We need a small underwater robot for our swarm experiments. It should run a mission by itself or on a data tether, and inspect moorings, hulls and the seabed. We'll build about 20 a year, all for our own group, so people will keep opening them, mending them and hanging new sensors on them. It has to work at 200 m in sea or fresh water, run for 4 hours at inspection pace, reach full depth in about five minutes and make headway against a 1 m/s current. It must control depth, heading, pitch and roll. We can live without sideways motion.

It needs a view ahead and a view down, with light for both, a depth reading, and a satellite fix when it surfaces. It carries 1 kg of probes in places we haven't settled yet, and must still float slightly by itself with or without them. Our two-core tether is 6.3 mm thick. One person carries the robot, so keep it under 14 kg and inside 800 x 420 x 250 mm, with something to lift it by that takes 150 N. It should stand on a flat deck. It gets stored anywhere from -10 to 50 °C. We want to charge it, and to replace a damaged thruster, without opening the dry space, and there must be a stop on the outside that cuts every drive.

Aim for a mid-priced machine: sensible bought parts, nothing exotic. A small machine shop makes the pieces. We can't pay for moulds at this volume, and one technician puts each robot together on a bench with hand tools.

The designer's answer:

**1. What 200 m and five minutes demand**

- Pressure: 1,025 kg/m³ × 9.81 × 200 m = 2.0 MPa.
- Descent: 200 m in 300 s is 0.67 m/s. Taking the whole 708 × 364 mm plan as a flat plate with a drag coefficient of 1, drag is 0.5 × 1,025 × 0.258 × 0.67² ≈ 59 N.
- Current: the same rule on the 364 × 226 mm front gives 42 N at 1 m/s.
- Lifting: 150 N at the handle.

**2. One dry tube in an open cradle**

One hull of 160 mm diameter holds the pack and all electronics. A folded cradle below it carries the side thrusters, probes and ballast.

The alternative is two slimmer tubes, one for the pack and one for the boards. Each needs a bore of about 100 mm and 9 mm of wall, so the pair is 236 mm wide. With a 100 mm thruster on each side that makes 436 mm, over the 420 limit. It also doubles the end seals.

The pack, 145 × 88 × 44 mm, lies under a tray on the hull's axis. Its straps reach 64 mm from the axis, which rules out a 120 mm bore. I take 136 mm.

**3. Five thrusters**

Three vertical thrusters give depth, pitch and roll. Two horizontal ones give surge and heading. With only two vertical ones, either pitch or roll is lost. A sixth would buy the sideways motion that nobody asked for.

The front vertical pair stands at x = 36 mm. The third is at the tail, 519 mm behind, and blows through an 82 mm opening in the tail slab.

All are bought flooded brushless units, direct drive, rated 0.5 N·m at 3,000 rpm, with water-lubricated sleeve bearings and no shaft seal. They give 36 N ahead and about 29 N astern.

| Axes | Needed from each | Available |
|---|---|---|
| Front vertical pair, descending | about 16 N, 0.28 N·m | 29 N, 0.5 N·m |
| Tail vertical, descending | about 29 N, 0.5 N·m | 29 N, 0.5 N·m |
| Horizontal pair, 1 m/s current | 21 N, 0.29 N·m | 36 N, 0.5 N·m |

Torque is scaled with thrust. The descent includes 2 N of buoyancy. The tail takes the largest share, since the drag rectangle's middle lies 248 mm behind the front pair.

In the thruster, 36 N on the shaft's 9 mm shoulder is 36 / 44 mm² = 0.8 MPa. In the cradle's 3 mm side, 36 N at 51 mm makes 1.8 N·m. Even if only the 32 mm behind the pad works, less two screw holes, that is about 50 MPa, which 5052-H32, yielding at 193 MPa, carries easily.

**4. A plastic pressure hull**

Tube, nose, rear cone and tail slab are acetal. A 4 mm aluminium tube would weigh about 2 kg against 3 kg, but the vehicle has to weigh nearly what it displaces, so the kilogram would return as ballast. Acetal doesn't corrode, and it lets the satellite receiver see out through the nose.

The wall is 12 mm. As a long tube without help from its ends, it buckles at E(t/r)³/(4(1-ν²)) = 2,800 × (12/74)³ / 3.5 ≈ 3.4 MPa. A 10 mm wall round the same bore would give 2.05 MPa, which leaves no margin. Hoop stress at the bore is about 14 MPa.

Pressure pushes each cap with 2.0 × π × 80² ≈ 40 kN. The tube's end faces take it at about 10 MPa, so the cap screws don't. Each spigot has two O-rings of 3.5 mm cord, squeezed 0.7 mm.

The hull loses roughly 0.3 mm of radius at depth, or about 2 mm of girth. The two bands that hold it to the cradle are therefore sprung and take up 4 mm. A pin in each saddle keys the hull against sliding.

**5. Getting the heat out**

Plastic insulates, which is the price of point 4. The five speed controllers are clamped to the aluminium tray. A heat pipe runs from the clamp to an aluminium plug in the cone, wetted by the sea. The pack has no such path, so the control board reads its temperature and lowers the current as it warms.

**6. Power**

The pack holds 14.8 V × 18 Ah = 266 Wh. Five motors at 17 A would draw 85 A; the control board holds the sum to 60 A, which still covers three vertical thrusters at full power (51 A). Each motor has its own 20 A fuse. The rotary switch in the tail's edge gates the main supply, so it is the stop.

**7. Cables**

All motor cables enter through glands on the tail plate. Their cores run through a sealed ring channel in the slab, then a 20 mm bore into the cone. The tether enters the same channel through its own gland, which is blanked when the vehicle runs alone. The four side thrusters have underwater plugs in clips inside the cradle.

The tail thruster has the same plug, since a cable straight into the gland would mean opening the dry space to change it. The plug's clip sits on the outside of the thruster's bracket. A bracket of 37 mm would hold the thruster but leave only 5 mm above its screws, and the clip's foot is 12 mm wide, so the bracket is 52 mm high. The screws stay within reach below the plug. The cable makes a free loop over the port quarter, which is the one to watch near mooring lines.

**8. Floating level with unknown probes**

The cradle repeats the thruster's screw pattern, four M3 holes on 19 mm, at five stations on both sides and both slopes. Probes can go on the free ones.

Thirteen stations along the floor take stainless weights of 0.10 kg. Eleven are on a plate that comes off from below, so trimming needs no other dismantling.

**9. Lifting**

A bent 10 mm stainless handle stands on a 3 mm aluminium plate rolled to the hull. With 150 N shared by its feet, the plate's largest moment is 47 N × 145 mm = 6.8 N·m, and with I ≈ 350 mm⁴ at the foot's screw hole the stress is about 83 MPa. A pull all on the front foot, 87 N × 145 mm, makes about 150 MPa, still well inside 6061-T6's yield of 276 MPa. The plate's front screw sits in a slot, since acetal moves about 0.03 mm per degree against aluminium over the 346 mm between screws.

**Making 20 a year without moulds**

- Tube, nose, cone, windows, retainers and heat plug: turned, then milled or drilled as needed. Every hollow must be reachable from a mouth.
- Tail slab, saddles, probe strip and controller clamp: milled.
- Tail plate: turned as a ring, then milled down round its bracket and tether wedge. In one piece, no screw passes into the wiring channel.
- Cradle and tray: laser-cut and folded 5052. Small holes near bends are drilled afterwards.
- Top plate: laser-cut and rolled. Bulkheads and ballast plate: laser-cut acetal.
- Camera mount and battery stop: sintered nylon.
- Bought: thrusters, pack, controllers, computer, modem, cameras, lamps, glands, bands and seals.

Cone and slab are separate because no drill would reach the cone's screw scoops past the tail. Two dowels and two sprung M6 screws join them.

**Assembly, with everything wired hanging on the rear cone**

1. Fit windows, lamps and charging socket to the nose and tube.
2. Build the tail plate with its glands and thruster, and the tray with pack and boards.
3. Build the cradle with saddles, clips and side thrusters.
4. Fit the cone's fittings, then the slab; feed the cores through and close the tail plate.
5. Fit the heat pipe and screw the tray to the cone's lip.
6. Slide the tube over the tray, then add the nose. Its leads have enough slack to be unplugged with the nose drawn forward.
7. Band the cradle on, plug in all five thrusters, and add top plate and ballast.

To draw the tube off the tray, the cradle and top plate come off first. Two slots at each seam take a lever.

**Check against the brief**

- 200 m: calculated, to be pressure-tested. The lowest stated rating among the bought pressure fittings is 30 bar; lamps, vent, charging socket and the gland's blanking pin have none stated, so their makers must confirm 20 bar. The belly window is the place to watch, where the wall falls to 7.5 mm round a pressed liner and to about 1.2 mm under the retainer's screw holes; creep also eats into the buckling margin, which is gone once the modulus falls to about 1,650 MPa. The stress round the window and the creep modulus over a dive have to be worked out before release.
- 4 hours: to be tested. It needs an average of no more than 65 W (266 / 65 = 4.1 h), with almost no reserve. Lamps, computer, cameras and modem take about 27 W, which leaves 38 W for thrust; if that doesn't hold inspection pace, the pack must grow.
- Five-minute descent and 1 m/s current: to be tested. On paper the thrust suffices, but the tail thruster is at its limit in the descent, on a drag area larger than the real outline. Hull and cradle within 708 × 164 mm and four side thrusters within 100 × 105 mm make 0.158 m² and 36 N, of which the tail's share, with buoyancy, is about 16 N, since the side thrusters lie further forward.
- Depth, heading, pitch and roll: met by the layout. The centre of gravity is only about 10 mm below the centre of buoyancy, so the thrusters do much of the steadying.
- Views, light and depth reading: met, by a camera and light each way and a 30 bar gauge. Satellite fix: to be tested. There is no mast, so lying still it gets one only in calm water. In waves the control board runs the front vertical pair to hold the nose up during the fix, with up to 2 × 36 = 72 N, but less once the propellers, 128 mm below the hull's crown, draw air; whether that is enough has to be tried at sea. If not, it needs a mast.
- Probes and flotation: missed for steel probes in fresh water, and the probes' places aren't fully free; the rest is to be tested in a tank. I estimate 0.2 kg in hand at sea, but only 0.06 kg in fresh water with 1 kg of aluminium probes. Steel ones would sink it there. The weights trim pitch only: the whole kilogram on one side, 0.63 kg in water at 85 mm, would heel it by nearly 30 degrees, so probes must be split between the sides. In fresh water no weights are left to move, so they must also sit near x = 103 mm. To lift these limits, each probe must get a block of foam rated for 200 m above it, along the hull's flank and clear of the thrusters' inflow, that carries its weight in water, for steel 1 kg × (1 - 1/7.9) = 0.87 kg in all. The blocks' size has to be worked out within the 14 kg and the present width, and they cost some drag. No port is left for a probe's cable: please tell us whether the probes record by themselves. If not, the cone needs another port.
- Tether, 6.3 mm: met, by a gland of 6.5 mm bore.
- Missions by itself: computer, compass and inertial unit are aboard; the software isn't shown and has to be written and tried.
- Mass: not shown until one is weighed. Without the foam blocks I estimate about 11 kg without trim weights and 12 kg trimmed for the sea; at most 13.6 kg with all thirteen weights and the probes, which leaves 0.4 kg for the blocks. With blocks that carry the probes it needs nine weights at sea, as without probes, so the other four, 0.4 kg, can stay off.
- Size: met, 708 × 364 × 226 mm.
- Flat deck: it stands, but the middle ducts touch down level with the feet and share the load. The feet must grow from 4 to 6 mm, which makes it 228 mm high.
- 150 N lift: met by calculation.
- -10 to 50 °C: the top plate's slot allows 1.5 mm each way, against 0.9 mm for 30 degrees from assembly; the seals are to be tested, and the pack's storage range must be had from its maker.
- Charging with the hull shut: met. Outside stop: met.
- Thruster replacement: met for all five, each with its plug and four screws outside the dry space. The side ones' screw heads face the hull, with 8 mm free at the upper one, so the cradle comes off first.
- No moulds, one technician: met.
- Mid-priced: not costed; parts and machining have to be priced before release.

The model that follows doesn't yet have the 6 mm feet or the foam blocks. Please don't release it for building before the feet are changed and the blocks have their place; the blocks can be cut once the probes are known.

design.py (build123d, millimetres) builds the pieces and their assembly, and ends with product, the parts list, where each made piece names the folder of its shop programs. Its other words: bodies: what moves as one, the first standing still; joins: how the copies of a body hold; joints: a tree, each at 0 in the pose drawn; flexible: thin and springy; cables: drawn only; order: each copy with the way it comes from, and how far; show: about six seconds of the product at work; yearly: how many are made in a year; spec: the ratings, loads, sizes and flows of such a product; drives: what moves each axis; tools: tool points with their payload; balances: it walks, flies, swims or balances. Part 1 of 3:

FILE: design.py
"""Five-thruster inspection vehicle for 200 m of water. x runs aft from the front end of the hull tube, -y is port."""
from math import acos, atan2, cos, degrees, hypot, radians, sin, sqrt, tan

from build123d import *


CORE = {2.5: 2.05, 3: 2.5, 4: 3.3, 5: 4.2, 6: 5.0, 10: 8.5, 12: 10.5, 16: 14.5}  # tap drills
CLEAR = {2.5: 2.7, 3: 3.4, 4: 4.5, 5: 5.5, 6: 6.6}  # clearance holes
SINK = 2.24  # countersink across a thread's diameter, ISO 10642
RUNOUT = 3  # drilled depth beyond a blind thread
EDGE = 0.5  # chamfer on edges and lead-ins

# Pressure hull
AXIS_Z = 100
HULL_R, TUBE_L = 80, 380
BORE_R, MOUTH_R = 68, 68.8  # bored through, and relieved past the cross holes
MOUTH_L, RAMP_L, MOUTH_LEAD = 25.5, 2.5, (2, 1.2)
PRY_Y, PRY_Z, PRY_SIZE = 24, 70, (3, 14)  # two slots for a lever at each seam
SPIGOT_R, SPIGOT_L, SPIGOT_LEAD, CAVITY_R = 67.9, 44, (1.5, 0.8), 59
UNDERCUT = 1  # length of a ramp in a cap's hollow for each millimetre that it widens
HULL_CORD, GROOVE_R, GROOVE_W, GROOVE_AT = 3.5, 65.2, 4.8, (28, 36)  # two O-rings a cap
BOLT_R, SCOOP_D, CAP_THREAD = 75.5, 8, 12
NOSE_BOLTS, REAR_BOLTS = range(0, 360, 60), range(30, 360, 60)  # degrees from +y toward +z
NOSE_SEAT, REAR_SEAT = 17, 14  # from the seam to the screw heads
PIN_X, PIN_DEPTH, PIN_HOLE = (20, TUBE_L - 20), 4.5, 6.5  # radial M6 screws
BAND_X, BAND_W, BAND_T, BAND_PLAY = (58, 265), 16, 0.6, 0.4
BAND_R = HULL_R - BAND_T
KEY_D, KEY_L, KEY_HOLE = 5, 18, (5.5, 5)  # a pin in each saddle keys the cradle to the tube's belly

# Nose
NOSE_STRAIGHT, NOSE_ROUND, NOSE_SLOPE = 11, 25, 33
NOSE_L, NOSE_TIP_R, NOSE_ARC = 70, 27, 160
NOSE_FLOOR, NOSE_FLOOR_R, NOSE_LEDGE, NOSE_LEDGE_R, NOSE_BAY, NOSE_BAY_R = 49, 25, 35.5, (30, 49.5), (8, 17), 66
LAMP_R, LAMP_ANGLES, LAMP_SEAT, LAMP_D, LAMP_H, LAMP_THREAD = 47, (210, 330), 46, 20, 11, 16
CHARGE_ANGLE, CHARGE_H = 270, 24  # the charging socket stands in a third such pocket, its cap proud of the nose

# Camera windows, in the nose and in the belly
WINDOW_D, WINDOW_SEAT_D, WINDOW_T, APERTURE = 32, 32.3, 8, 20
RETAINER_D, RETAINER_T, RETAINER_EYE, RETAINER_FLARE, RETAINER_PCD = 50, 10, 24, 1, 41
WINDOW_RING, WINDOW_THREAD, WINDOW_HOLE, APERTURE_L = (27, 1.5), 6.8, 7.6, 12
PORT_D = RETAINER_D + 1
BELLY_X, BELLY_SEAT = 302, 75.5
LINER_D, LINER_BORE, LINER_L, LINER_FLANGE, LINER_PRESS = 22, 17, 7.8, (23.6, 1.1), 0.08  # carries the hoop load across the belly's aperture
LINER_RECESS = (23.8, 1.2)
FACE_GROOVE = {1.5: (2.1, 1.1), 2: (2.7, 1.5)}  # width and depth for each cord

# Rear cone, measured from the rear seam
CONE_STRAIGHT, CONE_TAPER, CONE_R, CONE_L = 11, 50, 70, 96
CONE_FLOOR, CONE_FLOOR_R, CONE_KNEE, CONE_KNEE_R, CONE_BAY, CONE_BAY_R = 78, 20, 37, 61, (8, 24), 65.5
LIP_R, LIP_L, WELL_Y, WELL_D = 57, 12, 37.5, 38  # the lip that carries the tray, and the wells of the tail screws
RACK_R, RACK_ANGLES, RACK_THREAD = 61, (9, 171, 215, 325), 9  # the tray's screws in that lip
BELLY_LAMP = (20, 18, 71.5)  # x, y and seat
HEAT_Y, HEAT_Z, HEAT_RING, HEAT_THREAD = 14, -33, (19, 2), 25  # port of the heat plug
WIREWAY_D, WIREWAY_L, WIREWAY_RING = 20, 20.5, (23, 2)
TIE_Y, TIE_RING, TIE_INSERT, TIE_HOLE = 31, (10, 2), (7, 12), 18  # screws that hold the tail
TIE_WASHER, TIE_SPRING = (18, 6.4, 1.6), (12.5, 6.2, 3)  # the disc springs, 3.4 high when free, press with 1.2 kN
DOWEL_Y, DOWEL_D, DOWEL_L, DOWEL_HOLE, DOWEL_PRESS, DOWEL_SLIP = 52, 5, 16, 9, 0.05, 5.1
FITTING_Y, FITTING_Z, FITTING_STUB, FITTING_THREAD, FITTING_HOLE = 43, 37, 25, 31, 34
STRIP_Y, STRIP_Z, STRIP_L, STRIP_W, STRIP_T, STRIP_HOLES = -30, -36, 34, 12, 7, (-3, 10)
STRIP_EYE, STRIP_THREAD = (2, 5.5), 10  # place and countersink of its cross hole

# Tail
TAIL_X, TAIL_R, SLAB_T, PLATE_T, OPENING_R = 555, 77.5, 32, 5, 41
SLAB_X, SLAB_FLARE, FLARE_R = TUBE_L + CONE_L, 16, 21
SLAB_ROOT = TAIL_X - SLAB_X
CHANNEL_R, CHANNEL_DEPTH = (48, 62), 26  # wiring channel
PLATE_RINGS = ((88, 2), (127, 2))
PLATE_BOLT_R, PLATE_BOLTS, PLATE_THREAD = 70.5, (16, 60, 107, 160, -160, -107, -60, -16), 12
GLAND_R, GLAND_ANGLES = 55.5, (112, 138, 164, -164, -138)
GLAND_AF, GLAND_H, GLAND_THREAD = 16, 20, 5
SWITCH_X, SWITCH_STUB, KNOB_D = -9, 18, 25  # in the slab's starboard edge
TERMINAL_ANGLE, TERMINAL_SIZE = -14, (8, 16, 9)  # takes the tether's pair
ANODE_SIZE, ANODE_ANGLE, ANODE_X = (14, 3.4, 8), 84, 140  # on the tail plate and on the cradle's starboard side
BRACKET_W, BRACKET_H, BRACKET_T, BRACKET_CORNER, BRACKET_PAD_Z, BRACKET_BEVEL = 28, 52, 6, 4, 19.5, 0.8
BRACKET_POCKET = (6, 3)
TAIL_PLUG = (6, 42, 8)  # its clip on the bracket, aft of the shaft and above the plate, and how far the plug's middle lies aft of the clip
WEDGE_X, WEDGE_W, WEDGE_H, WEDGE_SLOPE, WEDGE_BEVEL = (48, 74), 28, 22, 50, 6
WEDGE_GLAND_Z, WEDGE_THREAD, WEDGE_HOLE = 12, 7.5, 10
TETHER_D, TETHER_L = 7, 12  # from the channel up to the wedge's gland
PLATE_Z = AXIS_Z + SLAB_T / 2

# Cradle, top plate and handle
SHEET_T, BEND_R = 3, 3
CRADLE_X, CRADLE_Y, CRADLE_FLOOR_Y, CRADLE_Z, CRADLE_TOP, CRADLE_CORNER = (17, 359), 82, 59, 4, 64, 10
DIAMOND, DIAMOND_X, CABLE_HOLE, CABLE_HOLE_AHEAD = 19, range(36, 341, 76), 10, 30
LEAD_HOLE_X = DIAMOND_X[3] - CABLE_HOLE_AHEAD  # the middle thrusters' cables enter here through slit bushes
SLOT_Y, SLOT_L, SLOT_W, VIEW_D = 48, 20, 3, 44  # the bands' slots, and the belly camera's opening
SADDLE_W, SADDLE_SCREW_Y = 90, 32
FOOT_L, FOOT_W = 112, 24
TRIM_SIZE, TRIM_Y, TRIM_FIRST, TRIM_PITCH, TRIM_STATIONS = (15, 72, 12), -7, 83, 15.5, 11  # set to port against the fittings to starboard
TRIM_X = [TRIM_FIRST + k * TRIM_PITCH for k in range(TRIM_STATIONS)]
TRIM_AHEAD = (25, 41)  # two more stations on the cradle's floor, ahead of the front saddle
TRIM_FITTED = (1, 2, 3, 4, 6, 7, 9)  # the stations on the plate that are taken in the sea
HATCH_PLAY, HATCH_RIM = 1, (3, 10)  # the ballast plate shuts a hatch in the cradle's floor from below
CONNECTOR_D, CONNECTOR_L, CLIP_SIZE = 13, 54, (14, 12, 2)  # the side thrusters' plugs lie on the cradle's slopes
CONNECTOR_AT = {"front": (45, 0), "middle": (299, 5)}  # x, and way up the slope
TOP_L, TOP_ARC, TOP_CORNER, TOP_SCREW_X = 370, 38, 12, (12, 358)
TOP_SLOT_L = 9  # under the front screw's head, so that the tube can grow and shrink beneath the plate
HANDLE_X, HANDLE_D, HANDLE_H, HANDLE_R, HANDLE_THREAD = (157, 341), 10, 38, 13, 14
HEAD_POCKET = (12, 3.5)  # in the tube, under the handle's screws

# Thruster: z along its shaft toward the nose cone, from the middle of the pad; the pad faces +x
PAD_R, PAD_W, BOSS_R, BOSS_ARC, BOSS_END = 51, 32, 49, 12, 9
DUCT_R, DUCT_WAIST_R, THROAT_R, EXIT_R, DUCT_Z = 48.5, 45.3, 39, 43.4, (-17, 25)
RIM_SCREW_Z, ARM_TIP_R, ARM_BLOCK_R, ARM_BLOCK_W, ARM_BLOCK_Z = 20.5, 45.5, 37, 7, (16, 24)
HUB_R, HUB_Z, WEB_Z, SKIRT_Z, SKIN = 20.5, (24.5, 38), (29, 32), 21, 2
SPINNER_Z, SPINNER_SCREW_R, SPINNER_SEAT, TAIL_CONE_Z = 64, 15.5, 44, (-41, -5)
STEM_D, STEM_END, STATOR_BORE = 9.9, 5, 10  # bearing tube
PLAY, MOULD_LINE, SEAM_Z = 0.1, 28, 26.5  # between mouldings; angle of the duct's parting lines from the pad; seam of the motor base
BUSH_D, BUSH_L, BUSH_FLANGE, BUSH_SEAT = 7, 4, (11, 1), 6.95
SHAFT_D, SHAFT_PLAY, SHAFT_SEAT_D, SHAFT_PRESS, SHAFT_TOP, SHAFT_FLAT = 5, 0.06, 4, 0.03, 45, (38.5, 0.5)
COLLAR_D, COLLAR_L, COLLAR_Z = 10, 6, 39.2
STATOR_D, STATOR_Z, LEAD_OUT = 29, (8, 22), (10.5, 16.5, 8, 45.5)  # lead-out: from and to radius, width, top
MAGNET_R, YOKE_R, MAGNET_Z, BOND = 14.9, (16.7, 18), (7, 23), 0.04
BELL_R, BELL_Z, BELL_FLOOR, BELL_BOSS, BELL_PILOT = 19, (-1.5, 23.8), 3, (9, 3.9), (9, -4.5)
PROP_R, PROP_PITCH, PROP_Z, BLADE_Z, PROP_BORE, PROP_SCREW_R, FLUSH_D = 38, 95, (-4, 19), 3, 9.1, 10, 4
BLADE = ((16, 17, 2.6), (24, 24, 2.3), (31, 28, 1.8), (38.5, 22, 1.3))  # radius, chord, thickness
LEAD_D, LEAD_Z = 6.3, 41.5
CORE_D, PHASE_D, MAIN_D = 2.4, 5.2, 6.5  # a motor's core of 1.3 mm2, three together, and one battery lead of 8.4 mm2
THRUSTER_Y, THRUSTER_Z = CRADLE_Y + PAD_R, BOSS_R
FRONT_X, MIDDLE_X = DIAMOND_X[0], DIAMOND_X[3]
TAIL_THRUSTER_Z = PLATE_Z + PLATE_T + BRACKET_PAD_Z

# Electronics tray, its top face on the hull's axis
TRAY_X, TRAY_W, TRAY_T, TONGUE_X, TONGUE_W = (46, TUBE_L - SPIGOT_L), 112, 2, -24, 30
FLANGE_H, FLANGE_WAIST, FLANGE_END, EAR_TOP, EAR_SCREW_Z, EAR_THREAD = 30, 16, 20, 5, (-10, -25), (9, 10.5)  # folded down; their ears take the bulkheads
TRAY_WINDOWS = ((64, -21, 115, 21), (130, -21, 197, 21), (228, -28, 258, 16))
BULKHEAD_R, BULKHEAD_T, HORN_Z, HORN_Y, EYE_Y, EYE_Z, EYE_R = 67.4, 8, 30, 44.5, (9, 41), -11, 57.5
BULKHEAD_X = (TRAY_X[0], TRAY_X[1] - BULKHEAD_T)
PROBE_Z, PROBE_SIZE = -60, (22, 9, 3)
BATTERY_SIZE, BATTERY_Y, STRAP_X, STRAP_W, STRAP_T, STRAP_SLOT = (145, 88, 44), -2, (85, 194), 7.6, 1.5, (11, 2.4)
CUSHION_SIZE, CUSHION_Y, PAD_SIZE, PAD_Z = (140, 8, 2), 30, (16, 26, 2), -19  # rubber above the pack and at both its ends
BATTERY_X = TRAY_X[0] + BULKHEAD_T + PAD_SIZE[2] + BATTERY_SIZE[0] / 2
STOP_X, STOP_FOOT, STOP_SCREWS = BATTERY_X + BATTERY_SIZE[0] / 2 + PAD_SIZE[2], (15, 36, 9), ((4, -13), (4, 13))
OUTLET_Y, OUTLET = 36, ((10, 20, 10), (12, 24, 24))  # the pack's plug: tongue and grip
BOARD_T, LIFT, CAMERA_DROP, POST_AF, POST_THREAD = 1.6, 6, 40, 5, 8
CLINCH_D, CLINCH_L, STUD_D, STUD_L = 4.2, TRAY_T + LIFT, 2.5, 8  # self-clinching standoffs and studs, their heads flush toward the pack and the speed controllers
COMPUTER_X, COMPUTER_SIZE, COMPUTER_HOLES = 79, (85, 56), [(x, y) for x in (-19, 39) for y in (-24.5, 24.5)]  # Raspberry Pi 4 pattern
USB_A, USB_C, RJ45 = ((12, 4.5, 9), (16, 8, 26)), ((8.3, 2.4, 6.5), (12, 6, 18)), ((11.7, 8, 14), (13, 10, 22))  # tongue and grip
PLUG_GRIP = 0.04
CONTROL_X, CONTROL_SIZE = 148, (50, 80)
POWER_X, POWER_SIZE = 220, (88, 96)
MODEM_AT, MODEM_SIZE = (243, -6), (46, 64)
CAMERA_SIZE, CAMERA_X, LENS_D, LENS_L = (38, 38), -35, 14, 22
MOUNT_X, MOUNT_SCREW_X, MOUNT_FOOT, MOUNT_BOSS = (-30, -27), (-16, -2), (12, 4), (7, 8)
RECEIVER_X, RECEIVER_Z, RECEIVER_SIZE, PATCH_SIZE = -13, 48.5, (22, 22, 4), (18, 18, 4)
ESC_X, ESC_SIZE, ESC_SOCKET, ESC_Y = 303, (32, 17, 5), (12, 13, 7), range(-36, 37, 18)
CLAMP_X, CLAMP_SCREW_Y, CLAMP_SIZE, CLAMP_BOSS = 307, 48.5, (22, 104, 5), (12, 13)
PIPE_D, PIPE_L, PIPE_Z, PIPE_BORE = 8, 180, 11, 8.1
HEAT_HEAD, HEAT_STUB, HEAT_BORE, KEY_HOLES = (30, 7), (16, 16), 4, (11, 3, 3)  # the bore ends that far out in the head; holes for a face key
GROMMET_AT, GROMMET_HOLE, PLUG_X, PLUG_SIZE = (275, 40), 19, 18, (24, 18, 10)
# Sockets, each from the middle of its board
POWER_SOCKETS = {"battery": (0, 40), "switch": (-38, 14), "control": (-38, -4), "computer": (-38, -28), "port lamp": (-26, -42), "starboard lamp": (-14, -42), "modem": (-2, -42), "belly lamp": (10, -42)}
MOTOR_SOCKETS, INLET_PITCH, INLET_D = [(35, y) for y in range(-30, 31, 15)], 14, 4.4
CONTROL_SOCKETS = {"power": (20, -4), "computer": (-20, 0), "depth": (-20, -22), "leak": (-20, 22), "receiver": (-5, -33), "thermistor": (-20, 11)}
SIGNAL_SOCKETS = [(10, y) for y in range(-24, 25, 12)]


# ---------------------------------------------------------------- shared features
UP = (Align.CENTER, Align.CENTER, Align.MIN)
DOWN = (Align.CENTER, Align.CENTER, Align.MAX)


def polar(radius, angle):
    return radius * cos(radians(angle)), radius * sin(radians(angle))


def diamond():
    return [polar(DIAMOND / 2, angle) for angle in range(0, 360, 90)]


def corners(size, inset):
    return [(i * (size[0] / 2 - inset), j * (size[1] / 2 - inset)) for i in (-1, 1) for j in (-1, 1)]


def retainer_holes():
    return [polar(RETAINER_PCD / 2, angle) for angle in range(45, 360, 90)]


def outline(points, plane=Plane.XY):
    """A closed sketch. A point with a third number is reached by an arc of that radius, clockwise if positive."""
    with BuildSketch(plane) as sketch:
        with BuildLine():
            for start, end in zip(points, [*points[1:], points[0]]):
                if len(end) == 3:
                    RadiusArc(start[:2], end[:2], end[2])
                else:
                    Line(start[:2], end)
        make_face()
    return sketch.sketch


def panel(x0, y0, x1, y1, radius):
    """A rounded rectangle between two corners."""
    with BuildSketch() as sketch:
        with Locations(((x0 + x1) / 2, (y0 + y1) / 2)):
            RectangleRounded(x1 - x0, y1 - y0, radius)
    return sketch.sketch


def hole(d, depth, point=True, sink=0):
    """A drilled hole down from z = 0, with the drill's point and, if asked, a 90 degree countersink."""
    mouth = [(sink / 2, 0), (d / 2, (d - sink) / 2)] if sink else [(d / 2, 0)]
    with BuildPart() as tool:
        revolve(outline([(0, 0), *mouth, (d / 2, -depth), (0, -depth - 0.3 * d * point)], Plane.XZ), Axis.Z)
    return tool.part


def tapped(d, thread, depth=None, point=True):
    """A blind tapped hole down from z = 0."""
    with BuildPart() as tool:
        Cylinder(d / 2, thread, align=DOWN)
        add(hole(CORE[d], depth or thread + RUNOUT, point))
    return tool.part


def face_groove(bore, cord):
    """The groove of a face O-ring, down from z = 0."""
    width, depth = FACE_GROOVE[cord]
    with BuildPart() as tool:
        Cylinder((bore + cord + width) / 2, depth, align=DOWN)
        Cylinder((bore + cord - width) / 2, depth, align=DOWN, mode=Mode.SUBTRACT)
    return tool.part


def window_seat():
    """Aperture, O-ring groove and four tapped holes, down from the seat at z = 0."""
    with BuildPart() as tool:
        Cylinder(PORT_D / 2, RETAINER_T + 1, align=UP)
        Cylinder(APERTURE / 2, APERTURE_L, align=DOWN)
        add(face_groove(*WINDOW_RING))
        with Locations(*retainer_holes()):
            add(tapped(3, WINDOW_THREAD, WINDOW_HOLE, point=False))
    return tool.part


def axial(x, y, z, way):
    """A place whose z axis points along the hull, aft (1) or forward (-1)."""
    return Plane((x, y, z), x_dir=(0, 1, 0), z_dir=(way, 0, 0)).location


def radial(x, angle, radius):
    """A place whose z axis points out from the hull's axis."""
    return Plane((x, *polar(radius, angle)), x_dir=(1, 0, 0), z_dir=(0, *polar(1, angle))).location


def on_flat(y, z):
    """A place on the cone's upper or lower 45 degree flat; its x axis runs aft along the slope."""
    side = 1 if z > 0 else -1
    return Plane((CONE_L + SLAB_T / 2 - abs(z), y, z), x_dir=(1, 0, -side), z_dir=(1, 0, side)).location


# ---------------------------------------------------------------- hull
def tube_mouth():
    """Bore of one tube end as (distance from the end, radius), from the end inward."""
    return [(0, MOUTH_R + MOUTH_LEAD[1]), (MOUTH_LEAD[0], MOUTH_R), (MOUTH_L, MOUTH_R), (MOUTH_L + RAMP_L, BORE_R)]


def spigot(way, mouth_r):
    """Outline of a cap's spigot from its shoulder to its end, with both O-ring grooves."""
    grooves = [point for at in GROOVE_AT for point in ((at, SPIGOT_R), (at, GROOVE_R), (at + GROOVE_W, GROOVE_R), (at + GROOVE_W, SPIGOT_R))]
    points = [(0, HULL_R - EDGE), (0, SPIGOT_R), *grooves, (SPIGOT_L - SPIGOT_LEAD[0], SPIGOT_R), (SPIGOT_L, SPIGOT_R - SPIGOT_LEAD[1]), (SPIGOT_L, mouth_r + EDGE), (SPIGOT_L - EDGE, mouth_r)]
    return [(way * x, r) for x, r in points]


def pin_holes(end, seam):
    """Where the radial screws enter the front (0) or the rear (1) spigot."""
    return [radial(x - seam, angle, SPIGOT_R) for x, angle in ((PIN_X[end], 0), (PIN_X[end], 180), (TOP_SCREW_X[end], 90))]


def nose_skin():
    """Outside of the nose from the seam to the tip."""
    knee = (-NOSE_STRAIGHT - NOSE_ROUND * sin(radians(NOSE_SLOPE)), HULL_R - NOSE_ROUND * (1 - cos(radians(NOSE_SLOPE))))
    return [(-EDGE, HULL_R), (-NOSE_STRAIGHT, HULL_R), (*knee, -NOSE_ROUND), (-NOSE_L, NOSE_TIP_R, -NOSE_ARC)]


def nose_hollow():
    """Inside of the nose from its mouth to its floor; the ledge carries the lamps."""
    back, front = NOSE_BAY
    bay = [(UNDERCUT * (NOSE_BAY_R - CAVITY_R) - back, CAVITY_R), (-back, NOSE_BAY_R), (-front, NOSE_BAY_R)]
    return [*bay, (-NOSE_LEDGE, NOSE_LEDGE_R[1]), (-NOSE_LEDGE, NOSE_LEDGE_R[0]), (-NOSE_FLOOR, NOSE_FLOOR_R)]


def cone_hollow():
    """Inside of the rear cone from its lip to its floor."""
    (front, back), lip = CONE_BAY, LIP_L - SPIGOT_L
    bay = [(front - UNDERCUT * (CONE_BAY_R - CAVITY_R), CAVITY_R), (front, CONE_BAY_R), (back, CONE_BAY_R)]
    return [(lip, LIP_R), (lip + UNDERCUT * (CAVITY_R - LIP_R), CAVITY_R), *bay, (CONE_KNEE, CONE_KNEE_R), (CONE_FLOOR, CONE_FLOOR_R)]


def rack_holes():
    return [polar(RACK_R, angle) for angle in RACK_ANGLES]


def belly_lamp_seat():
    x, y, seat = BELLY_LAMP
    return Pos(x, y, -seat) * Rot(180, 0, 0)


def lamp_port():
    """Pocket and M10 x 1.5 thread, about the seat at z = 0."""
    with BuildPart() as tool:
        Cylinder(LAMP_D / 2 + EDGE, NOSE_L, align=UP)
        Cylinder(5, LAMP_THREAD, align=DOWN)
    return tool.part


def pry_slot():
    """Astride a tube end, up from its floor at z = 0."""
    depth, width = PRY_SIZE
    with BuildPart() as tool:
        with BuildSketch():
            SlotOverall(width, 2 * depth, rotation=90)
        extrude(amount=HULL_R - PRY_Z)
    return tool.part


def make_hull_tube():
    mouth = tube_mouth()
    with BuildPart() as tube:
        skin = [(TUBE_L, HULL_R - EDGE), (TUBE_L - EDGE, HULL_R), (EDGE, HULL_R), (0, HULL_R - EDGE)]
        revolve(outline([*mouth, *[(TUBE_L - x, r) for x, r in reversed(mouth)], *skin]), Axis.X)
        with BuildSketch():  # the bands lie flush in shallow grooves
            with Locations(*[(x, HULL_R) for x in BAND_X]):
                Rectangle(BAND_W + BAND_PLAY, 2 * BAND_T)
        revolve(axis=Axis.X, mode=Mode.SUBTRACT)
        with Locations(*[axial(0, *polar(BOLT_R, a), -1) for a in NOSE_BOLTS], *[axial(TUBE_L, *polar(BOLT_R, a), 1) for a in REAR_BOLTS]):
            add(tapped(4, CAP_THREAD, CAP_THREAD + 2), mode=Mode.SUBTRACT)
        with Locations(*[radial(x, a, HULL_R) for x in PIN_X for a in (0, 180)], *[radial(x, 90, HULL_R) for x in TOP_SCREW_X]):
            Cylinder(3, HULL_R - BORE_R + 1, align=DOWN, mode=Mode.SUBTRACT)
        with Locations(*[radial(x, 90, HULL_R) for x in HANDLE_X]):
            Cylinder(HEAD_POCKET[0] / 2, HEAD_POCKET[1], align=DOWN, mode=Mode.SUBTRACT)
        with Locations(*[radial(x, 270, BAND_R) for x in BAND_X]):
            Cylinder(KEY_HOLE[0] / 2, KEY_HOLE[1], align=DOWN, mode=Mode.SUBTRACT)
        with Locations(*[Rot(turn, 0, 0) * Pos(x, PRY_Y, PRY_Z) for x in (0, TUBE_L) for turn in (0, 180)]):
            add(pry_slot(), mode=Mode.SUBTRACT)
        with Locations(radial(BELLY_X, 270, BELLY_SEAT)):
            add(window_seat(), mode=Mode.SUBTRACT)
            Cylinder(LINER_D / 2, APERTURE_L, align=DOWN, mode=Mode.SUBTRACT)
            Cylinder(LINER_RECESS[0] / 2, LINER_RECESS[1], align=DOWN, mode=Mode.SUBTRACT)
    return tube.part


def liner_outline():
    """(radius, z) round the outside, from the entering end to the top of the flange, whose underside is z = 0."""
    seat, (flange_d, flange_t) = (LINER_D + LINER_PRESS) / 2, LINER_FLANGE
    end = flange_t - LINER_L
    return [(seat - 0.3, end), (seat, end + 0.8), (seat, 0), (flange_d / 2, 0), (flange_d / 2, flange_t)]


def make_aperture_liner():
    outside = liner_outline()
    with BuildPart() as liner:
        revolve(outline([*outside, (LINER_BORE / 2, outside[-1][1]), (LINER_BORE / 2, outside[0][1])], Plane.XZ), Axis.Z)
    return liner.part


def make_nose_cap():
    with BuildPart() as nose:
        inside = [(-NOSE_L, 0), (-NOSE_FLOOR, 0), *reversed(nose_hollow())]
        revolve(outline([*reversed(spigot(1, CAVITY_R)), *nose_skin(), *inside]), Axis.X)
        with Locations(axial(RETAINER_T - NOSE_L, 0, 0, -1)):
            add(window_seat(), mode=Mode.SUBTRACT)
        with Locations(*[axial(-NOSE_SEAT, *polar(BOLT_R, a), -1) for a in NOSE_BOLTS]):
            Cylinder(SCOOP_D / 2, NOSE_L, align=UP, mode=Mode.SUBTRACT)
            Cylinder(CLEAR[4] / 2, NOSE_SEAT, align=DOWN, mode=Mode.SUBTRACT)
        with Locations(*[axial(-LAMP_SEAT, *polar(LAMP_R, a), -1) for a in (*LAMP_ANGLES, CHARGE_ANGLE)]):
            add(lamp_port(), mode=Mode.SUBTRACT)
        with Locations(*pin_holes(0, 0)):
            add(hole(PIN_HOLE, PIN_DEPTH), mode=Mode.SUBTRACT)
    return nose.part


def make_rear_cone():
    # Cone and tail are two pieces with a seam, since no drill reaches the scoops past the tail
    with BuildPart() as cone:
        skin = [(EDGE, HULL_R), (CONE_STRAIGHT, HULL_R), (CONE_TAPER, CONE_R), (CONE_L, CONE_R)]
        inside = [(CONE_L, WIREWAY_D / 2), (CONE_FLOOR, WIREWAY_D / 2), *reversed(cone_hollow())]
        revolve(outline([*reversed(spigot(-1, LIP_R)), *skin, *inside]), Axis.X)
        with Locations(*[axial(CONE_FLOOR, y, 0, -1) for y in (-WELL_Y, WELL_Y)]):
            Cylinder(WELL_D / 2, CONE_FLOOR, align=UP, mode=Mode.SUBTRACT)
        with Locations(on_flat(0, SLAB_T), on_flat(0, -SLAB_T)):
            Box(2 * HULL_R, 2 * HULL_R, HULL_R, align=UP, mode=Mode.SUBTRACT)
        with Locations(*[axial(REAR_SEAT, *polar(BOLT_R, a), 1) for a in REAR_BOLTS]):
            Cylinder(SCOOP_D / 2, CONE_L, align=UP, mode=Mode.SUBTRACT)
            Cylinder(CLEAR[4] / 2, REAR_SEAT, align=DOWN, mode=Mode.SUBTRACT)
        with Locations(*pin_holes(1, TUBE_L)):
            add(hole(PIN_HOLE, PIN_DEPTH), mode=Mode.SUBTRACT)
        with Locations(axial(CONE_L, 0, 0, 1)):  # the sealed joint with the tail slab
            add(face_groove(*WIREWAY_RING), mode=Mode.SUBTRACT)
            with Locations((-TIE_Y, 0), (TIE_Y, 0)):
                add(face_groove(*TIE_RING), mode=Mode.SUBTRACT)
                Cylinder(CLEAR[6] / 2, CONE_L - CONE_FLOOR, align=DOWN, mode=Mode.SUBTRACT)
            with Locations((-DOWEL_Y, 0), (DOWEL_Y, 0)):
                add(hole(DOWEL_D - DOWEL_PRESS, DOWEL_HOLE), mode=Mode.SUBTRACT)
        with Locations(*[axial(-SPIGOT_L, y, z, -1) for y, z in rack_holes()]):
            add(tapped(3, RACK_THREAD, RACK_THREAD + 1), mode=Mode.SUBTRACT)
        with Locations(on_flat(-FITTING_Y, FITTING_Z), on_flat(FITTING_Y, FITTING_Z), on_flat(FITTING_Y, -FITTING_Z)):  # M10 x 1.5 penetrator ports
            add(tapped(10, FITTING_THREAD, FITTING_HOLE), mode=Mode.SUBTRACT)
        with Locations(on_flat(HEAT_Y, HEAT_Z)):  # M16 x 1.5
            Cylinder(HEAT_STUB[0] / 2, HEAT_THREAD, align=DOWN, mode=Mode.SUBTRACT)
            add(face_groove(*HEAT_RING), mode=Mode.SUBTRACT)
        with Locations(belly_lamp_seat()):
            add(lamp_port(), mode=Mode.SUBTRACT)
        with Locations(*[on_flat(STRIP_Y, STRIP_Z) * Pos(x, 0) for x in STRIP_HOLES]):
            add(tapped(3, STRIP_THREAD, STRIP_THREAD + 1.5), mode=Mode.SUBTRACT)
    return cone.part


def slab_outline():
    return [(-SLAB_ROOT, -CONE_R), (SLAB_FLARE - SLAB_ROOT, -TAIL_R, -FLARE_R), (0, -TAIL_R), (TAIL_R, 0, -TAIL_R), (0, TAIL_R, -TAIL_R), (SLAB_FLARE - SLAB_ROOT, TAIL_R), (-SLAB_ROOT, CONE_R, -FLARE_R)]


def switch_seat():
    return Plane((SWITCH_X, TAIL_R, -SLAB_T / 2), x_dir=(1, 0, 0), z_dir=(0, 1, 0)).location


def make_tail_slab():
    with BuildPart() as slab:
        extrude(outline(slab_outline()), -SLAB_T, dir=(0, 0, 1))
        Cylinder(OPENING_R, SLAB_T, align=DOWN, mode=Mode.SUBTRACT)
        with BuildSketch():
            Circle(CHANNEL_R[1])
            Circle(CHANNEL_R[0], mode=Mode.SUBTRACT)
        extrude(amount=-CHANNEL_DEPTH, mode=Mode.SUBTRACT)
        for ring in PLATE_RINGS:
            add(face_groove(*ring), mode=Mode.SUBTRACT)
        with Locations(*[polar(PLATE_BOLT_R, a) for a in PLATE_BOLTS]):
            add(tapped(4, PLATE_THREAD, PLATE_THREAD + 2), mode=Mode.SUBTRACT)
        with Locations(axial(-SLAB_ROOT, 0, -SLAB_T / 2, -1)):
            add(hole(WIREWAY_D, WIREWAY_L), mode=Mode.SUBTRACT)
            with Locations((-TIE_Y, 0), (TIE_Y, 0)):
                add(hole(TIE_INSERT[0], TIE_HOLE), mode=Mode.SUBTRACT)
            with Locations((-DOWEL_Y, 0), (DOWEL_Y, 0)):
                add(hole(DOWEL_SLIP, DOWEL_HOLE), mode=Mode.SUBTRACT)
        with Locations(switch_seat()):  # M10 x 1.5
            Cylinder(5, SWITCH_STUB + 2, align=DOWN, mode=Mode.SUBTRACT)
    return slab.part


def wedge_face():
    """The middle of the wedge's gland seat; z points out of the slope."""
    return Pos(WEDGE_X[1] - WEDGE_GLAND_Z / tan(radians(WEDGE_SLOPE)), 0, PLATE_T + WEDGE_GLAND_Z) * Rot(0, WEDGE_SLOPE, 0)


def make_tail_plate():
    """In one with the thruster's bracket and the tether's wedge, so that no screw passes into the wiring channel."""
    front, back = WEDGE_X
    with BuildPart() as plate:
        with BuildSketch():
            Circle(TAIL_R)
            Circle(OPENING_R, mode=Mode.SUBTRACT)
            for d, places in ((12, [polar(GLAND_R, a) for a in GLAND_ANGLES]), (3, [polar(PLATE_BOLT_R, ANODE_ANGLE)])):
                with Locations(*places):
                    Circle(d / 2, mode=Mode.SUBTRACT)
        extrude(amount=PLATE_T)
        with Locations(*[(*polar(PLATE_BOLT_R, a), PLATE_T) for a in PLATE_BOLTS]):
            add(hole(CLEAR[4], PLATE_T, sink=4 * SINK), mode=Mode.SUBTRACT)
        with BuildPart() as bracket:
            with BuildSketch(Plane.XZ.offset(PAD_R)) as face:
                with Locations((0, PLATE_T)):
                    Rectangle(BRACKET_W, BRACKET_H, align=(Align.CENTER, Align.MIN))
                fillet(face.vertices().group_by(Axis.Y)[-1], BRACKET_CORNER)
            extrude(amount=BRACKET_T)
            chamfer(bracket.faces().sort_by(Axis.Y)[0].edges().sort_by(Axis.Z)[1:], BRACKET_BEVEL)
            with Locations(*[Plane.XZ.offset(PAD_R + BRACKET_T).location * Pos(x, PLATE_T + BRACKET_PAD_Z + y) for x, y in diamond()]):
                Cylinder(BRACKET_POCKET[0] / 2, BRACKET_POCKET[1], align=DOWN, mode=Mode.SUBTRACT)
                Cylinder(CLEAR[3] / 2, BRACKET_T, align=DOWN, mode=Mode.SUBTRACT)
        with BuildPart() as wedge:
            with Locations(((front + back) / 2, 0, PLATE_T)):
                Box(back - front, WEDGE_W, WEDGE_H, align=UP)
            chamfer(wedge.edges().filter_by(Axis.X).group_by(Axis.Z)[-1], WEDGE_BEVEL)
            with Locations(wedge_face()):
                Box(3 * WEDGE_W, 2 * WEDGE_W, WEDGE_W, align=UP, mode=Mode.SUBTRACT)
        with Locations(wedge_face()):  # M12 x 1.5 gland entry
            add(tapped(12, WEDGE_THREAD, WEDGE_HOLE, point=False), mode=Mode.SUBTRACT)
        with Locations(Pos(GLAND_R, 0) * Rot(180, 0, 0)):
            add(hole(TETHER_D, TETHER_L, sink=TETHER_D + 2 * EDGE), mode=Mode.SUBTRACT)
    return plate.part


def strip_outline():
    return [(-STRIP_L / 2, 0), (STRIP_L / 2, 0), (STRIP_L / 2, STRIP_T - 2), (STRIP_L / 2 - 2, STRIP_T, -2), (-6, STRIP_T), (-STRIP_L / 2, 1)]


def make_probe_strip():
    """Lies on its side: y = 0 is the face against the cone. The cross hole takes a probe's clip."""
    with BuildPart() as strip:
        extrude(outline(strip_outline()), STRIP_W / 2, both=True)
        with Locations((STRIP_EYE[0], STRIP_T / 2, STRIP_W / 2)):
            add(hole(CLEAR[3], STRIP_W, sink=STRIP_EYE[1]), mode=Mode.SUBTRACT)
        with Locations(*[Plane((x, STRIP_T, 0), z_dir=(0, 1, 0)) for x in STRIP_HOLES]):
            add(hole(CLEAR[3], STRIP_T, sink=3 * SINK), mode=Mode.SUBTRACT)
    return strip.part


def make_window():
    with BuildPart() as window:
        Cylinder(WINDOW_D / 2, WINDOW_T, align=UP)
        chamfer(window.edges().filter_by(GeomType.CIRCLE), EDGE)
    return window.part


def make_window_retainer():
    seat_r, eye_r, rim_r = WINDOW_SEAT_D / 2, RETAINER_EYE / 2, RETAINER_D / 2
    with BuildPart() as retainer:
        section = [(seat_r + EDGE, 0), (rim_r - EDGE, 0), (rim_r, EDGE), (rim_r, RETAINER_T - EDGE), (rim_r - EDGE, RETAINER_T), (eye_r + RETAINER_FLARE, RETAINER_T), (eye_r, RETAINER_T - RETAINER_FLARE), (eye_r, WINDOW_T), (seat_r, WINDOW_T), (seat_r, EDGE)]
        revolve(outline(section, Plane.XZ), Axis.Z)
        with Locations(*[(x, y, RETAINER_T) for x, y in retainer_holes()]):
            add(hole(CLEAR[3], RETAINER_T, sink=3 * SINK), mode=Mode.SUBTRACT)
    return retainer.part


# ---------------------------------------------------------------- cradle, top plate, handle
KNEE_Z = CRADLE_Y - CRADLE_FLOOR_Y  # where the 45 degree slope meets the upright side


def on_cradle(x, side, slope=False):
    """A place on the outside of the cradle's upright side, or in the middle of its slope."""
    if slope:
        return Plane((x, side * (CRADLE_Y - KNEE_Z / 2), KNEE_Z / 2), x_dir=(1, 0, 0), z_dir=(0, side, -1)).location
    return Plane((x, side * CRADLE_Y, THRUSTER_Z - CRADLE_Z), x_dir=(1, 0, 0), z_dir=(0, side, 0)).location


def cable_holes():
    return [x - CABLE_HOLE_AHEAD for x in DIAMOND_X[1:]]


def hatch(rim=(0, 0)):
    """Corners (x0, y0, x1, y1) of the opening round the trim weights, grown by a rim."""
    x, y = (size / 2 + HATCH_PLAY + grow for size, grow in zip(TRIM_SIZE, rim))
    return TRIM_X[0] - x, TRIM_Y - y, TRIM_X[-1] + x, TRIM_Y + y


def hatch_screws():
    return [(x, y) for x in TRIM_X[:: TRIM_STATIONS // 2] for y in hatch((0, HATCH_RIM[1] / 2))[1::2]]


def floor_screws():
    """Countersunk from below, for the saddles and the forward weights, as {thread: places}."""
    return {3: [(x, y) for x in BAND_X for y in (-SADDLE_SCREW_Y, SADDLE_SCREW_Y)], 4: [(x, TRIM_Y) for x in TRIM_AHEAD]}


def make_cradle():
    top, step = CRADLE_TOP - CRADLE_Z, SHEET_T * tan(radians(22.5))
    outer = [(CRADLE_FLOOR_Y, 0), (CRADLE_Y, KNEE_Z), (CRADLE_Y, top)]
    inner = [(CRADLE_Y - SHEET_T, top), (CRADLE_Y - SHEET_T, KNEE_Z + step), (CRADLE_FLOOR_Y - step, SHEET_T)]
    with BuildPart() as cradle:
        with BuildSketch(Plane.YZ.offset(CRADLE_X[0])) as section:
            Polygon(*outer, *inner, *[(-y, z) for y, z in reversed(outer + inner)], align=None)
            for bends, radius in ((outer[:2], BEND_R + SHEET_T), (inner[1:], BEND_R)):
                fillet([v for v in section.vertices() if any(hypot(abs(v.X) - y, v.Y - z) < 0.01 for y, z in bends)], radius)
        extrude(amount=CRADLE_X[1] - CRADLE_X[0])
        fillet(cradle.edges().filter_by(Axis.Y).group_by(Axis.Z)[-1], CRADLE_CORNER)
        faces = [(side, slope) for side in (-1, 1) for slope in (False, True)]
        with Locations(*[on_cradle(x, *face) * Pos(*at) for face in faces for x in DIAMOND_X for at in diamond()]):
            Cylinder(CLEAR[3] / 2, 2 * SHEET_T + 1, mode=Mode.SUBTRACT)
        with Locations(*[on_cradle(x, *face) for face in faces for x in cable_holes()]):
            Cylinder(CABLE_HOLE / 2, 2 * SHEET_T + 1, mode=Mode.SUBTRACT)
        with Locations(on_cradle(ANODE_X, 1)):
            Cylinder(1.5, 2 * SHEET_T + 1, mode=Mode.SUBTRACT)
        with BuildSketch():
            with Locations(*[(x, y) for x in BAND_X for y in (-SLOT_Y, SLOT_Y)]):
                SlotOverall(SLOT_L, SLOT_W)
            add(panel(*hatch(), HATCH_PLAY))
            with Locations(*hatch_screws()):
                Circle(1.5)
            with Locations((BELLY_X, 0)):
                Circle(VIEW_D / 2)
        extrude(amount=SHEET_T, mode=Mode.SUBTRACT)
        for d, places in floor_screws().items():
            with Locations(*[Pos(x, y) * Rot(180, 0, 0) for x, y in places]):
                add(hole(CLEAR[d], SHEET_T, sink=d * SINK), mode=Mode.SUBTRACT)
    return cradle.part


def saddle_outline():
    centre, half = AXIS_Z - CRADLE_Z - SHEET_T, SADDLE_W / 2
    horn = centre - sqrt(BAND_R**2 - (half - 3) ** 2)
    return [(-half, 0), (half, 0), (half, horn), (half - 3, horn), (3 - half, horn, BAND_R), (-half, horn)]


def make_saddle():
    with BuildPart() as saddle:
        extrude(outline(saddle_outline()), BAND_W / 2, both=True)
        with Locations(*[Plane((x, 0, 0), z_dir=(0, -1, 0)) for x in (-SADDLE_SCREW_Y, SADDLE_SCREW_Y)]):
            add(tapped(3, 10, 12), mode=Mode.SUBTRACT)
        Cylinder((KEY_D - DOWEL_PRESS) / 2, 2 * KEY_L, rotation=(90, 0, 0), mode=Mode.SUBTRACT)
    return saddle.part


def make_foot():
    with BuildPart() as foot:
        with BuildSketch():
            RectangleRounded(FOOT_W, FOOT_L, 4)
        extrude(amount=CRADLE_Z)
    return foot.part


def make_trim_weight():
    """Powder-coated, which keeps its steel off the cradle."""
    with BuildPart() as weight:
        with BuildSketch():
            RectangleRounded(*TRIM_SIZE[:2], 3)
            Circle(2, mode=Mode.SUBTRACT)
        extrude(amount=TRIM_SIZE[2])
    return weight.part


def ballast_screws():
    """Countersunk from below, into the cradle and into the weights, as {thread: places}."""
    return {3: hatch_screws(), 4: [(x, TRIM_Y) for x in TRIM_X]}


def make_ballast_plate():
    """Comes off from below with the weights on it. Its underside is z = 0."""
    with BuildPart() as plate:
        extrude(panel(*hatch(HATCH_RIM), 4), SHEET_T)
        for d, places in ballast_screws().items():
            with Locations(*[Pos(x, y) * Rot(180, 0, 0) for x, y in places]):
                add(hole(CLEAR[d], SHEET_T, sink=d * SINK), mode=Mode.SUBTRACT)
    return plate.part


def make_top_plate():
    """Rolled to the hull, whose axis is its x axis."""
    inner, outer = [[polar(r, 90 + side * TOP_ARC / 2) for side in (1, -1)] for r in (HULL_R, HULL_R + SHEET_T)]
    with BuildPart() as plate:
        extrude(outline([inner[0], (*inner[1], HULL_R), outer[1], (*outer[0], -HULL_R - SHEET_T)], Plane.YZ), TOP_L, dir=(1, 0, 0))
        fillet([e for e in plate.edges() if abs(e.length - SHEET_T) < 0.01], TOP_CORNER)
        for d, places in ((6, TOP_SCREW_X[1:]), (5, HANDLE_X)):
            with Locations(*[(x, 0, HULL_R) for x in places]):
                Cylinder(CLEAR[d] / 2, 3 * SHEET_T, mode=Mode.SUBTRACT)
        with BuildSketch(Plane.XY.offset(HULL_R)):
            with Locations((TOP_SCREW_X[0], 0)):
                SlotOverall(TOP_SLOT_L, CLEAR[6])
        extrude(amount=2 * SHEET_T, both=True, mode=Mode.SUBTRACT)
    return plate.part


def make_handle():
    span = HANDLE_X[1] - HANDLE_X[0]
    with BuildPart() as handle:
        with BuildLine(Plane.XZ) as path:
            FilletPolyline((0, 0), (0, HANDLE_H), (span, HANDLE_H), (span, 0), radius=HANDLE_R)
        with BuildSketch():
            Circle(HANDLE_D / 2)
        sweep(path=path.line)
        with Locations(*[Pos(x, 0) * Rot(180, 0, 0) for x in (0, span)]):
            add(tapped(5, HANDLE_THREAD), mode=Mode.SUBTRACT)
    return handle.part


def band_loop(grow):
    """One face of a band, round the hull and through the cradle's slots."""
    radius, y, z = BAND_R + grow, SLOT_Y - SLOT_W / 2 + grow, CRADLE_Z - AXIS_Z
    leaves = polar(radius, degrees(atan2(z + SHEET_T, y) + acos(radius / hypot(y, z + SHEET_T))))
    starboard = [(y, z - grow), (y, z + SHEET_T), leaves]
    return [*starboard, (0, radius, -radius), (-leaves[0], leaves[1], -radius), (-y, z + SHEET_T), (-y, z - grow)]


def make_band():
    with BuildPart() as band:
        extrude(outline(band_loop(BAND_T), Plane.YZ), BAND_W / 2, both=True)
        extrude(outline(band_loop(0), Plane.YZ), BAND_W / 2, both=True, mode=Mode.SUBTRACT)
        with Locations(*[radial(0, 181 + 2.2 * k, HULL_R) * Rot(0, 0, 8) for k in range(11)]):  # the worm's slots, which run on under the cradle to the worm
            Box(7.5, 1.3, 4 * BAND_T, mode=Mode.SUBTRACT)
        with Locations(radial(0, 5, HULL_R - BAND_T / 2)):  # the worm's housing, its stack of disc springs and its hexagon head
            Box(BAND_W + 2, 20, 4, align=UP)
            with Locations(Pos(0, 0, 6) * Rot(90, 0, 0)):
                Cylinder(5.5, 20)
                with Locations((0, 0, 10)):
                    Cylinder(6, 12, align=UP)
                with Locations((0, 0, 22)):
                    add(hexagon(8, 6))
    return band.part

# ---------------------------------------------------------------- thruster
def make_duct():
    back, front = DUCT_Z
    tip, base = TAIL_CONE_Z
    with BuildPart() as duct:
        wall = [(EXIT_R, back), (DUCT_WAIST_R - EDGE, back), (DUCT_WAIST_R, back + 1), (DUCT_WAIST_R, 0), (DUCT_R - 0.1, front - 2, 80), (DUCT_R - 3, front - 1, -1.6), (THROAT_R, 6, -29), (THROAT_R, -2)]
        revolve(outline([(*wall[0], -40), *wall[1:]], Plane.XZ), Axis.Z)
        ridge = [(DUCT_WAIST_R - 1, back + 2), (DUCT_WAIST_R + 0.2, back + 2), (DUCT_WAIST_R + 0.2, 0), (DUCT_R + 0.1, front - 2, 80), (DUCT_R - 1, front - 2), (DUCT_WAIST_R - 1, 0)]
        for angle in (-MOULD_LINE, MOULD_LINE):  # parting lines beside the pad
            revolve(outline(ridge, Plane.XZ.rotated((0, 0, angle - 0.25))), Axis.Z, 0.5)
        boss = [(DUCT_WAIST_R - 1, BOSS_END - 2), (BOSS_R, BOSS_END + 2), (BOSS_R, front - 2), (DUCT_R - 1.2, front - 0.8), (ARM_TIP_R, front - 2)]
        for angle in (90, 180, 270):  # bosses of the rim screws
            revolve(outline(boss, Plane.XZ.rotated((0, 0, angle - BOSS_ARC / 2))), Axis.Z, BOSS_ARC)
        with BuildPart() as pad:  # mounting pad: four M3 inserts, 19 across, as on a T200 thruster
            with BuildSketch(Plane.YZ.offset(PAD_R)):
                with Locations((0, (front + back + 2) / 2)):
                    SlotOverall(front - back - 2, PAD_W, rotation=90)
            extrude(amount=THROAT_R - PAD_R)
            fillet(pad.faces().sort_by(Axis.X)[-1].edges(), 1.5)
            revolve(outline([(0, back), (EXIT_R + 1, back), (THROAT_R + 2, 6), (DUCT_R - 1.5, front - 1), (DUCT_R - 1.5, front + 1), (0, front + 1)], Plane.XZ), Axis.Z, mode=Mode.SUBTRACT)
        with BuildPart():  # hollow tail cone on four struts, in one with the duct
            revolve(outline([(0, tip), (HUB_R, base, -54), (0, base)], Plane.XZ), Axis.Z)
            with BuildSketch(Plane.YZ):
                with Locations((0, base - 6)):
                    SlotOverall(10, 3, rotation=90)
            strut = extrude(amount=EXIT_R + 0.8, mode=Mode.PRIVATE)
            for angle in range(45, 360, 90):
                add(strut, rotation=(0, 0, angle))
            revolve(outline([(0, tip + 3.5), (HUB_R - SKIN, base, -52), (0, base)], Plane.XZ), Axis.Z, mode=Mode.SUBTRACT)
        with PolarLocations(0, 4):  # pockets for the arms' tips, and the rim screws
            with Locations((ARM_TIP_R + PLAY, 0, ARM_BLOCK_Z[0])):
                Box(12, ARM_BLOCK_W + 2 * PLAY, 12, align=(Align.MAX, Align.CENTER, Align.MIN), mode=Mode.SUBTRACT)
        screw = revolve(outline([(0, 3), (2.8, 3), (2.8, 0), (1.55, -1.25), (1.55, -5), (0, -5)], Plane.YZ), Axis.Z, mode=Mode.PRIVATE)
        with Locations(*rim_screws()):
            add(screw, mode=Mode.SUBTRACT)
        with Locations(*pad_holes()):
            add(hole(4, 7.5, point=False), mode=Mode.SUBTRACT)
    return duct.part


def rim_screws():
    return [Rot(0, 0, angle) * Pos(BOSS_R, 0, RIM_SCREW_Z) * Rot(0, 90, 0) for angle in range(0, 360, 90)]


def pad_holes():
    return [Pos(PAD_R, y, z) * Rot(0, 90, 0) for y, z in diamond()]


def make_motor_base():
    back, front = HUB_Z
    lead_in, lead_out, lead_w, _ = LEAD_OUT
    with BuildPart() as base:
        with BuildPart(mode=Mode.PRIVATE) as arm:
            for radius, z, chord in ((HUB_R - 2, 32, 13), (ARM_BLOCK_R + 5, 20.5, 7)):
                with BuildSketch(Plane.YZ.offset(radius)):
                    with Locations((0, z)):
                        SlotOverall(chord, 4, rotation=90)
            loft()
            block = [(ARM_BLOCK_R, ARM_BLOCK_Z[0] + 2), (ARM_BLOCK_R + 3, ARM_BLOCK_Z[0]), (ARM_TIP_R - EDGE, ARM_BLOCK_Z[0]), (ARM_TIP_R, ARM_BLOCK_Z[0] + EDGE), (ARM_TIP_R, ARM_BLOCK_Z[1]), (ARM_BLOCK_R, ARM_BLOCK_Z[1] - 1)]
            extrude(outline(block, Plane.XZ), ARM_BLOCK_W / 2, both=True)
        with PolarLocations(0, 4):
            add(arm.part)
        Cylinder(HUB_R - 0.7, 3 * front, mode=Mode.SUBTRACT)
        stem = [(BUSH_SEAT / 2, STEM_END), (STEM_D / 2 - 0.3, STEM_END), (STEM_D / 2, STEM_END + EDGE), (STEM_D / 2, back), (7, back), (7, WEB_Z[0])]
        rim = [(HUB_R - 3.5, WEB_Z[0]), (HUB_R - 3.5, back), (BELL_R + 0.5, back), (BELL_R + 0.5, SKIRT_Z), (HUB_R - 0.4, SKIRT_Z), (HUB_R - 0.4, SEAM_Z), (HUB_R, SEAM_Z), (HUB_R, front), (HUB_R - SKIN - 0.2, front), (HUB_R - SKIN - 0.2, front + 1.2), (HUB_R - 3.5, front + 1.2), (HUB_R - 3.5, WEB_Z[1])]
        revolve(outline([*stem, *rim, (7, WEB_Z[1]), (7, front), (BUSH_SEAT / 2, front)], Plane.XZ), Axis.Z)
        with Locations((0, 0, front)):  # gaps in the lip key the nose cone
            Box(2 * HUB_R, 9, 2, align=UP, mode=Mode.SUBTRACT)
            Box(10, 2 * HUB_R, 2, align=UP, mode=Mode.SUBTRACT)
        with Locations((0, -SPINNER_SCREW_R, front), (0, SPINNER_SCREW_R, front)):
            Cylinder(4, front - back, align=DOWN)
            add(hole(2.3, 10, point=False), mode=Mode.SUBTRACT)
        with Locations(((lead_in + lead_out) / 2, 0, back)):  # the stator's lead-out passes here and takes its torque
            Box(lead_out - lead_in + 2 * PLAY, lead_w + 2 * PLAY, front, align=UP, mode=Mode.SUBTRACT)
        with Locations(*rim_screws()):
            add(hole(2.3, 11, point=False), mode=Mode.SUBTRACT)
    return base.part


def make_nose_cone():
    base = HUB_Z[1]
    with BuildPart() as cone:
        revolve(outline([(0, base), (HUB_R, base), (0, SPINNER_Z, -27.5)], Plane.XZ), Axis.Z)
        with BuildPart(mode=Mode.SUBTRACT):
            revolve(outline([(0, base), (HUB_R - SKIN, base), (0, SPINNER_Z - 2.3, -25.5)], Plane.XZ), Axis.Z)
            with Locations((0, -SPINNER_SCREW_R, base), (0, SPINNER_SCREW_R, base)):
                Cylinder(4.6, SPINNER_Z - base, align=UP, mode=Mode.SUBTRACT)
        with Locations((0, -SPINNER_SCREW_R, SPINNER_SEAT), (0, SPINNER_SCREW_R, SPINNER_SEAT)):
            Cylinder(3, SPINNER_Z - base, align=UP, mode=Mode.SUBTRACT)
            Cylinder(1.6, SPINNER_SEAT - base, align=DOWN, mode=Mode.SUBTRACT)
        with BuildSketch(Plane.YZ):  # notch for the motor's cable
            with Locations((0, LEAD_Z - 3)):
                SlotOverall(LEAD_D + 6.4, LEAD_D + 0.4, rotation=90)
        extrude(amount=HUB_R + 1, mode=Mode.SUBTRACT)
    return cone.part


def make_propeller(hand):
    back, front = PROP_Z
    with BuildPart() as propeller:
        with BuildPart(mode=Mode.PRIVATE) as blade:
            for radius, chord, thickness in BLADE:
                with BuildSketch(Plane.YZ.offset(radius)):
                    with Locations((0, BLADE_Z)):
                        SlotOverall(chord, thickness, rotation=hand * degrees(atan2(PROP_PITCH, 6.28 * radius)))
            loft()
            Cylinder(PROP_R, PROP_R, mode=Mode.INTERSECT)
        with Locations((0, 0, back)):
            Cylinder(HUB_R, front - back, align=UP)
        with PolarLocations(0, 3):
            add(blade.part)
        with Locations((0, 0, BELL_Z[0])):
            Cylinder(BELL_R + PLAY, BELL_Z[1], align=UP, mode=Mode.SUBTRACT)
        with BuildSketch(Plane.XY.offset(back)):
            Circle(PROP_BORE / 2)
            with PolarLocations(PROP_SCREW_R, 2):
                Circle(CLEAR[3] / 2)
            with PolarLocations(PROP_SCREW_R, 2, start_angle=90):
                Circle(FLUSH_D / 2)
        extrude(amount=BELL_Z[0] - back, mode=Mode.SUBTRACT)
    return propeller.part


def bell_inside():
    """Bore of the rotor bell as (radius, z), from its mouth to the shaft's hole."""
    seat = YOKE_R[1] + BOND
    return [(seat + 0.3, BELL_Z[1]), (seat, BELL_Z[1] - 0.3), (seat, MAGNET_Z[0]), (YOKE_R[0] + 0.3, MAGNET_Z[0]), (YOKE_R[0] + 0.3, BELL_FLOOR), (SHAFT_SEAT_D / 2 + 0.3, BELL_FLOOR)]


def make_rotor_bell():
    back, front = BELL_Z
    pilot_r, pilot_z = BELL_PILOT[0] / 2, BELL_PILOT[1]
    with BuildPart() as bell:
        outside = [(SHAFT_SEAT_D / 2, BELL_FLOOR - 0.3), (SHAFT_SEAT_D / 2, pilot_z), (pilot_r - EDGE, pilot_z), (pilot_r, pilot_z + EDGE), (pilot_r, back), (BELL_R - EDGE, back), (BELL_R, back + EDGE), (BELL_R, front)]
        revolve(outline([*outside, *bell_inside()], Plane.XZ), Axis.Z)
        with PolarLocations(PROP_SCREW_R, 2):
            Cylinder(1.5, 3 * BELL_FLOOR, mode=Mode.SUBTRACT)
        with PolarLocations(PROP_SCREW_R, 2, start_angle=90):  # water flushes the motor through these
            Cylinder(FLUSH_D / 2, 3 * BELL_FLOOR, mode=Mode.SUBTRACT)
    return bell.part


def shaft_outline():
    """(radius, z) from the knurled and pressed end; the shoulder is the face that takes forward thrust."""
    seat, run, (shoulder_d, shoulder_z), end = (SHAFT_SEAT_D + SHAFT_PRESS) / 2, (SHAFT_D - SHAFT_PLAY) / 2, BELL_BOSS, BELL_PILOT[1]
    return [(0, end), (seat - 0.3, end), (seat, end + 0.8), (seat, BELL_FLOOR), (shoulder_d / 2, BELL_FLOOR), (shoulder_d / 2, shoulder_z), (run, shoulder_z), (run, SHAFT_TOP - EDGE), (run - EDGE, SHAFT_TOP), (0, SHAFT_TOP)]


def make_rotor_shaft():
    with BuildPart() as shaft:
        revolve(outline(shaft_outline(), Plane.XZ), Axis.Z)
        with Locations((SHAFT_FLAT[1] - SHAFT_D / 2, 0, SHAFT_FLAT[0])):  # flat for the collar's screw
            Box(SHAFT_D, SHAFT_D, SHAFT_TOP, align=(Align.MAX, Align.CENTER, Align.MIN), mode=Mode.SUBTRACT)
    return shaft.part


# ---------------------------------------------------------------- bought fittings
def hexagon(across, height):
    with BuildPart() as prism:
        with BuildSketch():
            RegularPolygon(across / 2, 6, major_radius=False)
        extrude(amount=height)
    return prism.part


def make_gland():
    """Fluted hexagons on body and cap nut, and a domed top."""
    bore = LEAD_D / 2 + 0.1
    with BuildPart() as gland:
        for z, height in ((0, 4), (7.5, 5)):
            with BuildSketch(Plane.XY.offset(z)):
                RegularPolygon(GLAND_AF / 2, 6, major_radius=False)
                Circle(GLAND_AF / 2 + 0.9, mode=Mode.INTERSECT)
                with PolarLocations(GLAND_AF / 2 + 1.6, 6, start_angle=30):
                    Circle(2, mode=Mode.SUBTRACT)
            extrude(amount=height)
        section = [(bore, -GLAND_THREAD), (5.4, -GLAND_THREAD), (6, 0.6 - GLAND_THREAD), (6, 0), (6.8, 0), (6.8, 5.5), (7.5, 5.5), (7.5, GLAND_H - 4), (4, GLAND_H, -4.2), (bore, GLAND_H)]
        revolve(outline(section, Plane.XZ), Axis.Z)
        Cylinder(bore, 3 * GLAND_H, mode=Mode.SUBTRACT)
    return gland.part


def make_gland_plug():
    with BuildPart() as plug:
        Cylinder(LEAD_D / 2 + 0.1, 10, align=DOWN)
        Cylinder(4.2, 1.2, align=UP)
    return plug.part


def make_penetrator(height, bore, recess=0):
    """A knurled M10 x 1.5 bulkhead body with its O-ring captive under the head."""
    with BuildPart() as body:
        Cylinder(8.5, height, align=UP)
        chamfer(body.edges().group_by(Axis.Z)[-1], 0.8)
        with Locations((0, 0, 1)):
            with PolarLocations(8.7, 30):
                Cylinder(0.55, height - 3, align=UP, mode=Mode.SUBTRACT)
        Cylinder(5, FITTING_STUB, align=DOWN)
        Cylinder(bore / 2, 3 * FITTING_THREAD, mode=Mode.SUBTRACT)
        if recess:
            with Locations((0, 0, height)):
                Cylinder(recess / 2, 5, align=DOWN, mode=Mode.SUBTRACT)
    return body.part
